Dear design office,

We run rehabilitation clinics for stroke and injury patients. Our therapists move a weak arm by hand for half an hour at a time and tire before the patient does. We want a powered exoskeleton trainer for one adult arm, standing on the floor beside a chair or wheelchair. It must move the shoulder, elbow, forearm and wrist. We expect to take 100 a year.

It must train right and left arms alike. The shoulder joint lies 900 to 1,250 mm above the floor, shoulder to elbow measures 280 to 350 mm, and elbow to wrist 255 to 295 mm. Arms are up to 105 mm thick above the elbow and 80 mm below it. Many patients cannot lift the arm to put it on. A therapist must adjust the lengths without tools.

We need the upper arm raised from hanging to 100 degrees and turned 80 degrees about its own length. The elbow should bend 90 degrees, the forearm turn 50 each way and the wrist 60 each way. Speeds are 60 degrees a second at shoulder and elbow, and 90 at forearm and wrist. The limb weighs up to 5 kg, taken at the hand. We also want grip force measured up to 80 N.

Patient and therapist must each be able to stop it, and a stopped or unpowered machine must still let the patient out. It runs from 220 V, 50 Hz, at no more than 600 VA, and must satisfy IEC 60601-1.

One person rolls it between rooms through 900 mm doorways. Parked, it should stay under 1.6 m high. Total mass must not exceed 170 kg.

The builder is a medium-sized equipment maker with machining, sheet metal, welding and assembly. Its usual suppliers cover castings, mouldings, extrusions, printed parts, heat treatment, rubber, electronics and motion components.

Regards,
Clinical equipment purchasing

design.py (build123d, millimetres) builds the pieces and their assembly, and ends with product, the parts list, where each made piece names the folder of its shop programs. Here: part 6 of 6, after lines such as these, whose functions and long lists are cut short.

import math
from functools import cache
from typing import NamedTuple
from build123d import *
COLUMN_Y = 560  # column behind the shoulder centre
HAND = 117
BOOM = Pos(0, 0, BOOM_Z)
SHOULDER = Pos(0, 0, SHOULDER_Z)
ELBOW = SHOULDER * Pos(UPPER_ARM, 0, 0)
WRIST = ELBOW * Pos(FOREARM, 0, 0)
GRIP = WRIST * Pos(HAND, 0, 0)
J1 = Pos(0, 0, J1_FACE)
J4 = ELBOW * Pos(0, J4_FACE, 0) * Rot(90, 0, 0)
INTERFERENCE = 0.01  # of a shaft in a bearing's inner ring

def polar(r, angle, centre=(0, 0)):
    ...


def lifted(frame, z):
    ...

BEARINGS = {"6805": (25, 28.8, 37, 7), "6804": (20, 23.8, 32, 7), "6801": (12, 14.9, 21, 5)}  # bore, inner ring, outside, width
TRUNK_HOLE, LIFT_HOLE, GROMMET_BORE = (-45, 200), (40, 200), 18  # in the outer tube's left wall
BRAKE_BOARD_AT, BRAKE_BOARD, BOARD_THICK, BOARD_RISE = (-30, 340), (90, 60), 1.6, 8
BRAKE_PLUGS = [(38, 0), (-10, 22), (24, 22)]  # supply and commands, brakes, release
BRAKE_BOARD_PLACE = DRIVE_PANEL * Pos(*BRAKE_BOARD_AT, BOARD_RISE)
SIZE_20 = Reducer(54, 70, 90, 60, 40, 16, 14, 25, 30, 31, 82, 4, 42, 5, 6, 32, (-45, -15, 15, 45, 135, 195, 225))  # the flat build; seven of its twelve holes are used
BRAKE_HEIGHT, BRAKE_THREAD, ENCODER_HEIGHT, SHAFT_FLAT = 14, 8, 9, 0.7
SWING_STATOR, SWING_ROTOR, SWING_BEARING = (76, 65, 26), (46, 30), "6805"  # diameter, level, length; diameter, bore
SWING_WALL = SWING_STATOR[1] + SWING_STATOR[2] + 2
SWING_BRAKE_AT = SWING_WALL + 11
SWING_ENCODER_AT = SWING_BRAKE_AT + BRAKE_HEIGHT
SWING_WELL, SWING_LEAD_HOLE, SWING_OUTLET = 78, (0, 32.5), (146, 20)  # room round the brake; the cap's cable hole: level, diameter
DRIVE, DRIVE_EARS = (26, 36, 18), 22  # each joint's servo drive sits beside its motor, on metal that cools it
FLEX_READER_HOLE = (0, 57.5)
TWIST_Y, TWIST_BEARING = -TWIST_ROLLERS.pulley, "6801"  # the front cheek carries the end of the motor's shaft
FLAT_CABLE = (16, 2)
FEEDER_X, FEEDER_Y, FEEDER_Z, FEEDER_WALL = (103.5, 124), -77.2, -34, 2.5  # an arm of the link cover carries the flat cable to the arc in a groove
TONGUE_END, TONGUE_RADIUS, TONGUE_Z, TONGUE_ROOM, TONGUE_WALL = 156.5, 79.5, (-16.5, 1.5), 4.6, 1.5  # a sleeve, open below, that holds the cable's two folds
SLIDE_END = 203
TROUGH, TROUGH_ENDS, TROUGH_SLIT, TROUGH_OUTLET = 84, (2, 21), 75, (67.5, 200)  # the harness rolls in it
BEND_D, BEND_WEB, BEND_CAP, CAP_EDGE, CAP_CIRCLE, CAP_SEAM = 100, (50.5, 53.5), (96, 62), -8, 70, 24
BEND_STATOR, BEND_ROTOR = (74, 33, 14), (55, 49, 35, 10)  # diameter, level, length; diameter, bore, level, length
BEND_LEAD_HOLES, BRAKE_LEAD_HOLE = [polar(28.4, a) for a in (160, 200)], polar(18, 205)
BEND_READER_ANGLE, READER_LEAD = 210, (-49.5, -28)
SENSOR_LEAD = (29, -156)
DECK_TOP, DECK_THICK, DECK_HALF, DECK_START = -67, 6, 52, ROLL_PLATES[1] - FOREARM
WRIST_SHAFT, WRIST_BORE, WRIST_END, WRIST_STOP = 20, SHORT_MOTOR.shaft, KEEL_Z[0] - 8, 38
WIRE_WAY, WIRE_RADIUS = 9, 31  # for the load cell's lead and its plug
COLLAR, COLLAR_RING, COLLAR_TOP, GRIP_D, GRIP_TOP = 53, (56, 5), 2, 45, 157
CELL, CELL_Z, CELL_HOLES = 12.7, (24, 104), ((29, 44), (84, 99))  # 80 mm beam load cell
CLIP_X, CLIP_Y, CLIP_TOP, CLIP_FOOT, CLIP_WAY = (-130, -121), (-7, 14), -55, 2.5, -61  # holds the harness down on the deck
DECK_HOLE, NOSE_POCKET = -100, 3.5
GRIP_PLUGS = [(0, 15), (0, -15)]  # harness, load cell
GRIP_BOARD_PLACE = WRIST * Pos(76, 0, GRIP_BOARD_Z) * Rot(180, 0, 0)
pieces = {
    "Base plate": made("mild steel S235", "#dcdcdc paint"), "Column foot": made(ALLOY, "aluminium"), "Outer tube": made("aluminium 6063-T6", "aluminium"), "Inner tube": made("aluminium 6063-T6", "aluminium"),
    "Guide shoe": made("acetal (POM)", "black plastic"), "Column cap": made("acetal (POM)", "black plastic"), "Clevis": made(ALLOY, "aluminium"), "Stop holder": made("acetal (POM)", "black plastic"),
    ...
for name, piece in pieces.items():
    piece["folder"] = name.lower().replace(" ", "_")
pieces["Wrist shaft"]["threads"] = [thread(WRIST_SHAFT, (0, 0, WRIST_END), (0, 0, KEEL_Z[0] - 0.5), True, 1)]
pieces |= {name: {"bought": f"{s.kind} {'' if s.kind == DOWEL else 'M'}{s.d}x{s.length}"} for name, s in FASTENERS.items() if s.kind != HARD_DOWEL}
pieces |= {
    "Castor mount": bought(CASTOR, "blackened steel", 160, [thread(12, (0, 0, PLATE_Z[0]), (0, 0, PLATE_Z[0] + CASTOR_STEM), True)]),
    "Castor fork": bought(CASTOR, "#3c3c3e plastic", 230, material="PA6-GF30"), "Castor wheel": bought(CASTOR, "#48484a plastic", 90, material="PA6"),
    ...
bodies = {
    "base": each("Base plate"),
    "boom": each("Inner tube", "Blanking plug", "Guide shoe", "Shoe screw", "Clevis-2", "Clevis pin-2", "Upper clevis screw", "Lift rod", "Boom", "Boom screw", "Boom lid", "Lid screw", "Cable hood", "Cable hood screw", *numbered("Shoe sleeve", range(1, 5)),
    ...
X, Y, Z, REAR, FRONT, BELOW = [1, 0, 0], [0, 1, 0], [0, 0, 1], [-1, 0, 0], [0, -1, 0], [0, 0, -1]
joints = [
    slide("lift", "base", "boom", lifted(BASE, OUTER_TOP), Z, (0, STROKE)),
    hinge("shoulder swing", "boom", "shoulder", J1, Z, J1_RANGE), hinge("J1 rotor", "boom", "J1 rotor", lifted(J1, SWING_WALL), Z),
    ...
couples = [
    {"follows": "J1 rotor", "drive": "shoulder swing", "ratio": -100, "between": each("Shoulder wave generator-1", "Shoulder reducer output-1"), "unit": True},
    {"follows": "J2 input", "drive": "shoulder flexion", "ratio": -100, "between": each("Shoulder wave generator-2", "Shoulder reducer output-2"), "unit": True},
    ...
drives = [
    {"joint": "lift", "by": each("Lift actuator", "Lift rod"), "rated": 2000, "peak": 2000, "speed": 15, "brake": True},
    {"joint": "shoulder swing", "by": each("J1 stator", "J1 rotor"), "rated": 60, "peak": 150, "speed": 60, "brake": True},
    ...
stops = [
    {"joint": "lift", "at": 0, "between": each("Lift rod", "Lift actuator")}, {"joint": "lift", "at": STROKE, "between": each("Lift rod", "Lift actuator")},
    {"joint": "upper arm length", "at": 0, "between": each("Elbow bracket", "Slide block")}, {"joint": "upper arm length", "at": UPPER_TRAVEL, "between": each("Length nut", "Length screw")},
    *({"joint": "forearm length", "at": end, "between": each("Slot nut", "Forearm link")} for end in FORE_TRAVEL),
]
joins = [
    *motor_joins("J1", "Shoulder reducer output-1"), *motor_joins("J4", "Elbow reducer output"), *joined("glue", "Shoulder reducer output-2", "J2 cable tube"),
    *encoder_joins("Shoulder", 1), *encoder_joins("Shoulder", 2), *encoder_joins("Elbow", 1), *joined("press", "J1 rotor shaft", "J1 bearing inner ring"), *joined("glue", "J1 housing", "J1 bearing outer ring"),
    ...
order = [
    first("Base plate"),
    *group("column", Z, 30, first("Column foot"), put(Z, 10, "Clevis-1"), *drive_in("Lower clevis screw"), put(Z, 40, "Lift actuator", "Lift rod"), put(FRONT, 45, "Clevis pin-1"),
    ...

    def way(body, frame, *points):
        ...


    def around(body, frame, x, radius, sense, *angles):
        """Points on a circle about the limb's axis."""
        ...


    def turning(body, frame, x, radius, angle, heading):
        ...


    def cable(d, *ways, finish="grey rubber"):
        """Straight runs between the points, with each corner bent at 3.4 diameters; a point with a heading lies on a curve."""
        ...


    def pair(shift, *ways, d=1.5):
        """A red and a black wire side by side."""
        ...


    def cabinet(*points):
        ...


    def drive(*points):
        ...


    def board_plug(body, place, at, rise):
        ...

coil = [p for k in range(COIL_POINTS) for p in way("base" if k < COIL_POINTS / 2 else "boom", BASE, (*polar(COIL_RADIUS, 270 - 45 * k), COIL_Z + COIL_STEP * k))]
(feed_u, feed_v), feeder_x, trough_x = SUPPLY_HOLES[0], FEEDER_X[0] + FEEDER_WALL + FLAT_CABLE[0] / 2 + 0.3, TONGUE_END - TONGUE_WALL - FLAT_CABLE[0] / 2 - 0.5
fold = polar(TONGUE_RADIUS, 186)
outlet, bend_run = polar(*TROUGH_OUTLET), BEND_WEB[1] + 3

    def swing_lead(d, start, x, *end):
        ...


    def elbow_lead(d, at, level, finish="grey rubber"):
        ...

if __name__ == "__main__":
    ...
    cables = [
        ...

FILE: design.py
        *[cable(6, board_plug("base", BRAKE_BOARD_PLACE, plug, 30), drive((BRAKE_BOARD_AT[0] + plug[0], 413, 39.6))) for plug in BRAKE_PLUGS[1:]],
        cable(5, drive((75, 375, 20), (75, 413, 20))), cable(5, drive((80, 305, 20), (80, 262, 20), (-5, 262, 20))),
        cable(6, drive((-LIFT_HOLE[0], 242, 25), (-LIFT_HOLE[0], LIFT_HOLE[1], 25)), cabinet((-45, *LIFT_HOLE), (10, 52, 195), (10, 24, 195))),
        cable(12.5, drive((-TRUNK_HOLE[0], 413, 48), (-TRUNK_HOLE[0], TRUNK_HOLE[1], 48)), cabinet((5, *TRUNK_HOLE), (16, -42, 305)), coil, way("boom", BOOM, (-14, COLUMN_Y - 41, -70), (0, COLUMN_Y - 42, -35), (0, COLUMN_Y - 42, 40), (0, 330, 24), (0, 273, 24))),
        swing_lead(4, 9, 0, (*SWING_LEAD_HOLE, 140), (*SWING_LEAD_HOLE, SWING_WALL - 2)),
        swing_lead(3, -9, -4.5, (-7, 32, 140), (-9, 26.6, SWING_BRAKE_AT + 7)), swing_lead(3, 14, 4.5, (10, 20, 140), (10, 20, SWING_ENCODER_AT + ENCODER_HEIGHT)),
        cable(2.2, way("boom", BOOM, (0, 42.4, -2), (0, 55, -2), (0, 66, 1.5), (0, 88, 1.5), (0, 88, 17.5), (-14, 120, 17.5), (-14, 247, 17.5))),
        *[cable(4, way("boom", BOOM, (x, 194.5, 37), (x, 225, 37), (x, 247, 30.3)), finish="yellow rubber") for x in (-3, 3)],  # a pair of cores for each channel
        cable(10, way("boom", BOOM, (0, 247, 23), (0, 112, 23)), way("boom", J1, (0, 108, 149.5), (0, -1, 149.5)), way("shoulder", SHOULDER, (0, -1, 315), (0, -287, 315), (0, -287, 225))),
        cable(7, way("shoulder", SHOULDER, (0, -282, 207), (0, -191, 195), (0, -191, 168.6)), finish="orange rubber"),
        cable(4, way("shoulder", SHOULDER, (11, -297, 225), (5, -297, 246))),
        *pair((0.8, 0.8, 0), way("shoulder", SHOULDER, (-11, -296, 225), (-22, -292, 245), (-22, -292, 318), (-22, 2, 318), (0, 2, 315), (0, 2, 307))),
        cable(4, way("shoulder", SHOULDER, (-3, -296, 199), (-3, -296, 162), (-3, -308, 144), (-3, -308, 128.4))),
        cable(4, way("shoulder", SHOULDER, (-12, -296, 199), (-12, -296, 160), (-14, -308, 140), (-14, -308, 68))),
        cable(3, way("shoulder", SHOULDER, (-15, -289, 199), (-15, -289, 23.7))),
        cable(2.2, way("shoulder", SHOULDER, (0, -204, 42.4), (0, -204, FLEX_READER_HOLE[1]), (0, -287, FLEX_READER_HOLE[1]), (-6, -287, 199))),
        cable(8, way("shoulder", SHOULDER, (10, -294, 199), (10, -294, 163), (26, -307.5, 125), (26, -307.5, 56), (-1.4, -307.5, -3.2)), way("upper arm", SHOULDER, (0, -176, 0), (54, -178, -18))),
        cable(5, way("upper arm", SHOULDER, (72, -181, -12), (72, -181, 5.5), (72, TWIST_Y - 25.4, 5.5)), finish="orange rubber"),
        # A flat cable crosses J3 as a loop that rolls in the cuff's trough, and the length slide as a loop that rolls in the duct
        # Where it turns in its own plane it is folded at 45 degrees: in the link, twice in the tongue, at the trough's outlet and in the duct; the folds are drawn as bends
        cable(FLAT_CABLE[1], way("upper arm", SHOULDER, (90, -178, FEEDER_Z), (feeder_x, -178, FEEDER_Z), (feeder_x, FEEDER_Y, FEEDER_Z), (feeder_x, FEEDER_Y, -18), (feeder_x, *fold), (trough_x, *fold)),
              around("upper arm", SHOULDER, trough_x, TONGUE_RADIUS, 1, 194), around("upper arc", SHOULDER, trough_x, 82.5, 1, 215, 273), turning("upper arc", SHOULDER, trough_x, 75, 278.7, (0, *polar(-1, 278.7))),
              around("upper arc", SHOULDER, trough_x, TROUGH_OUTLET[0], -1, 273, 240, 210), way("upper arc", SHOULDER, (trough_x, *outlet), (SLIDE_END - 1.2, *outlet), (SLIDE_END - 1.2, -92, outlet[1]), (193.5, -107, outlet[1]), (193.5, -107, -52.5)),
              way("elbow", ELBOW, (-30, -107, -52.5), (-30, -107, -38.8), (-79, -107, -38.8), (-78.2, -105, -8)), finish="white plastic"),
        *[elbow_lead(1.5, (BEND_LEAD_HOLES[0][0], BEND_LEAD_HOLES[0][1] + k * 1.6 - 0.3), sum(BEND_STATOR[1:]), f"{colour} plastic") for k, colour in ((-1, "red"), (0, "black"), (1, "blue"))],
        elbow_lead(2, (BEND_LEAD_HOLES[1][0] + 1.5, BEND_LEAD_HOLES[1][1] - 1), BEND_WEB[0]), elbow_lead(2, BRAKE_LEAD_HOLE, BEND_WEB[0]),  # multi-core leads of encoder and brake
        cable(1.7, way("elbow", ELBOW, (-29.8, -70, -17.2), (READER_LEAD[0], -70.5, READER_LEAD[1]), (READER_LEAD[0], -99, READER_LEAD[1]), (-54, -99, -22))),
        cable(5.5, way("elbow", J4, (-73, 0, SIZE_20.seat + DRIVE[2]), (-59, 0, bend_run), (2.7, 0, bend_run)), way("forearm", ELBOW, (-2.9, -58.2, 0), (58, -58.2, 0)),
              way("forearm arc", ELBOW, (86, -61, 0)), around("forearm arc", ELBOW, 86, 62, 1, 200, 245, 298), turning("forearm arc", ELBOW, 104, 62, 315, X),  # a loop that rolls between arc and cuff
              around("forearm carriage", ELBOW, 122, 62, -1, 298), way("forearm carriage", ELBOW, (122, 0, CLIP_WAY)),
              way("forearm carriage", WRIST, (DECK_HOLE, 0, CLIP_WAY), (DECK_HOLE, 0, -112), (-61, 8, -112), (-61, 8, -91)), finish="white rubber"),
        cable(5, way("forearm carriage", WRIST, (-82, 14, -91), (-82, 14, -108), (-82, -14, -108), (-82, -14, -91))),
        cable(5, way("forearm carriage", WRIST, (-74, 21, -91), (-74, 14, -147)), finish="orange rubber"),
        cable(5, way("forearm carriage", WRIST, (-53, -14, -91), (-53, -14, -150), (-17.6, -14, -150)), finish="orange rubber"),
        cable(3.5, way("forearm carriage", WRIST, (-83, 24, -91), (-83, *SENSOR_LEAD)), way("forearm carriage", ELBOW, (50, *SENSOR_LEAD), (40, 18.3, SENSOR_LEAD[1]))),
        cable(4, board_plug("forearm carriage", GRIP_BOARD_PLACE, GRIP_PLUGS[0], 42), way("forearm carriage", WRIST, (40, -34, -122.6), (-72, -34, -122.6), (-72, -22, -91))),
        cable(3, board_plug("forearm carriage", GRIP_BOARD_PLACE, GRIP_PLUGS[1], 45), way("forearm carriage", WRIST, (52, 0, -125.6), (52, 0, -93)),
              way("hand", WRIST, (WIRE_RADIUS, 0, -72), (WIRE_RADIUS, 0, -32.5), (HAND + 2, 0, -32.5), (HAND + 2, 0, CELL_Z[0]))),
    ]
    product = {
        "name": "Stationary six-axis arm rehabilitation exoskeleton robot",
        "yearly": 100,
        "pieces": pieces, "bodies": bodies, "joins": joins, "joints": joints, "couples": couples, "drives": drives, "stops": stops, "cables": cables, "order": order,
        "tools": [{"on": "Grip post-1", "at": list(lifted(GRIP, COLLAR_TOP + 10).position), "payload_kg": 5}],  # the patient's limb
        "tolerances": {name: {"features": [{"at": [(d + INTERFERENCE) / 2, 0, z], "size": "js6"}]}
                       for name, d, z in (("J1 rotor shaft", BEARINGS[SWING_BEARING][0], SWING_WALL + 4), ("Wrist shaft", WRIST_SHAFT, DECK_TOP - 4))},  # comes to about k6 on the bearing's size
        "spec": {"grams": 140000, "volts": 220, "watts": 600},
        "show": [
            {"move": {"lift": 220, "shoulder swing": -90, "shoulder flexion": -40, "elbow": 45}, "seconds": 1.6},
            {"move": {"shoulder flexion": -65, "shoulder rotation": 35, "elbow": 90, "forearm rotation": 50, "wrist": 55}, "seconds": 1.3},
            {"move": {"shoulder swing": -130, "shoulder flexion": 20, "shoulder rotation": 90, "elbow": 30, "forearm rotation": -50, "wrist": -55}, "seconds": 1.6},
            {"move": {"lift": 0, "shoulder swing": 0, "shoulder flexion": 0, "shoulder rotation": 0, "elbow": 0, "forearm rotation": 0, "wrist": 0}, "seconds": 1.6},
        ],
    }
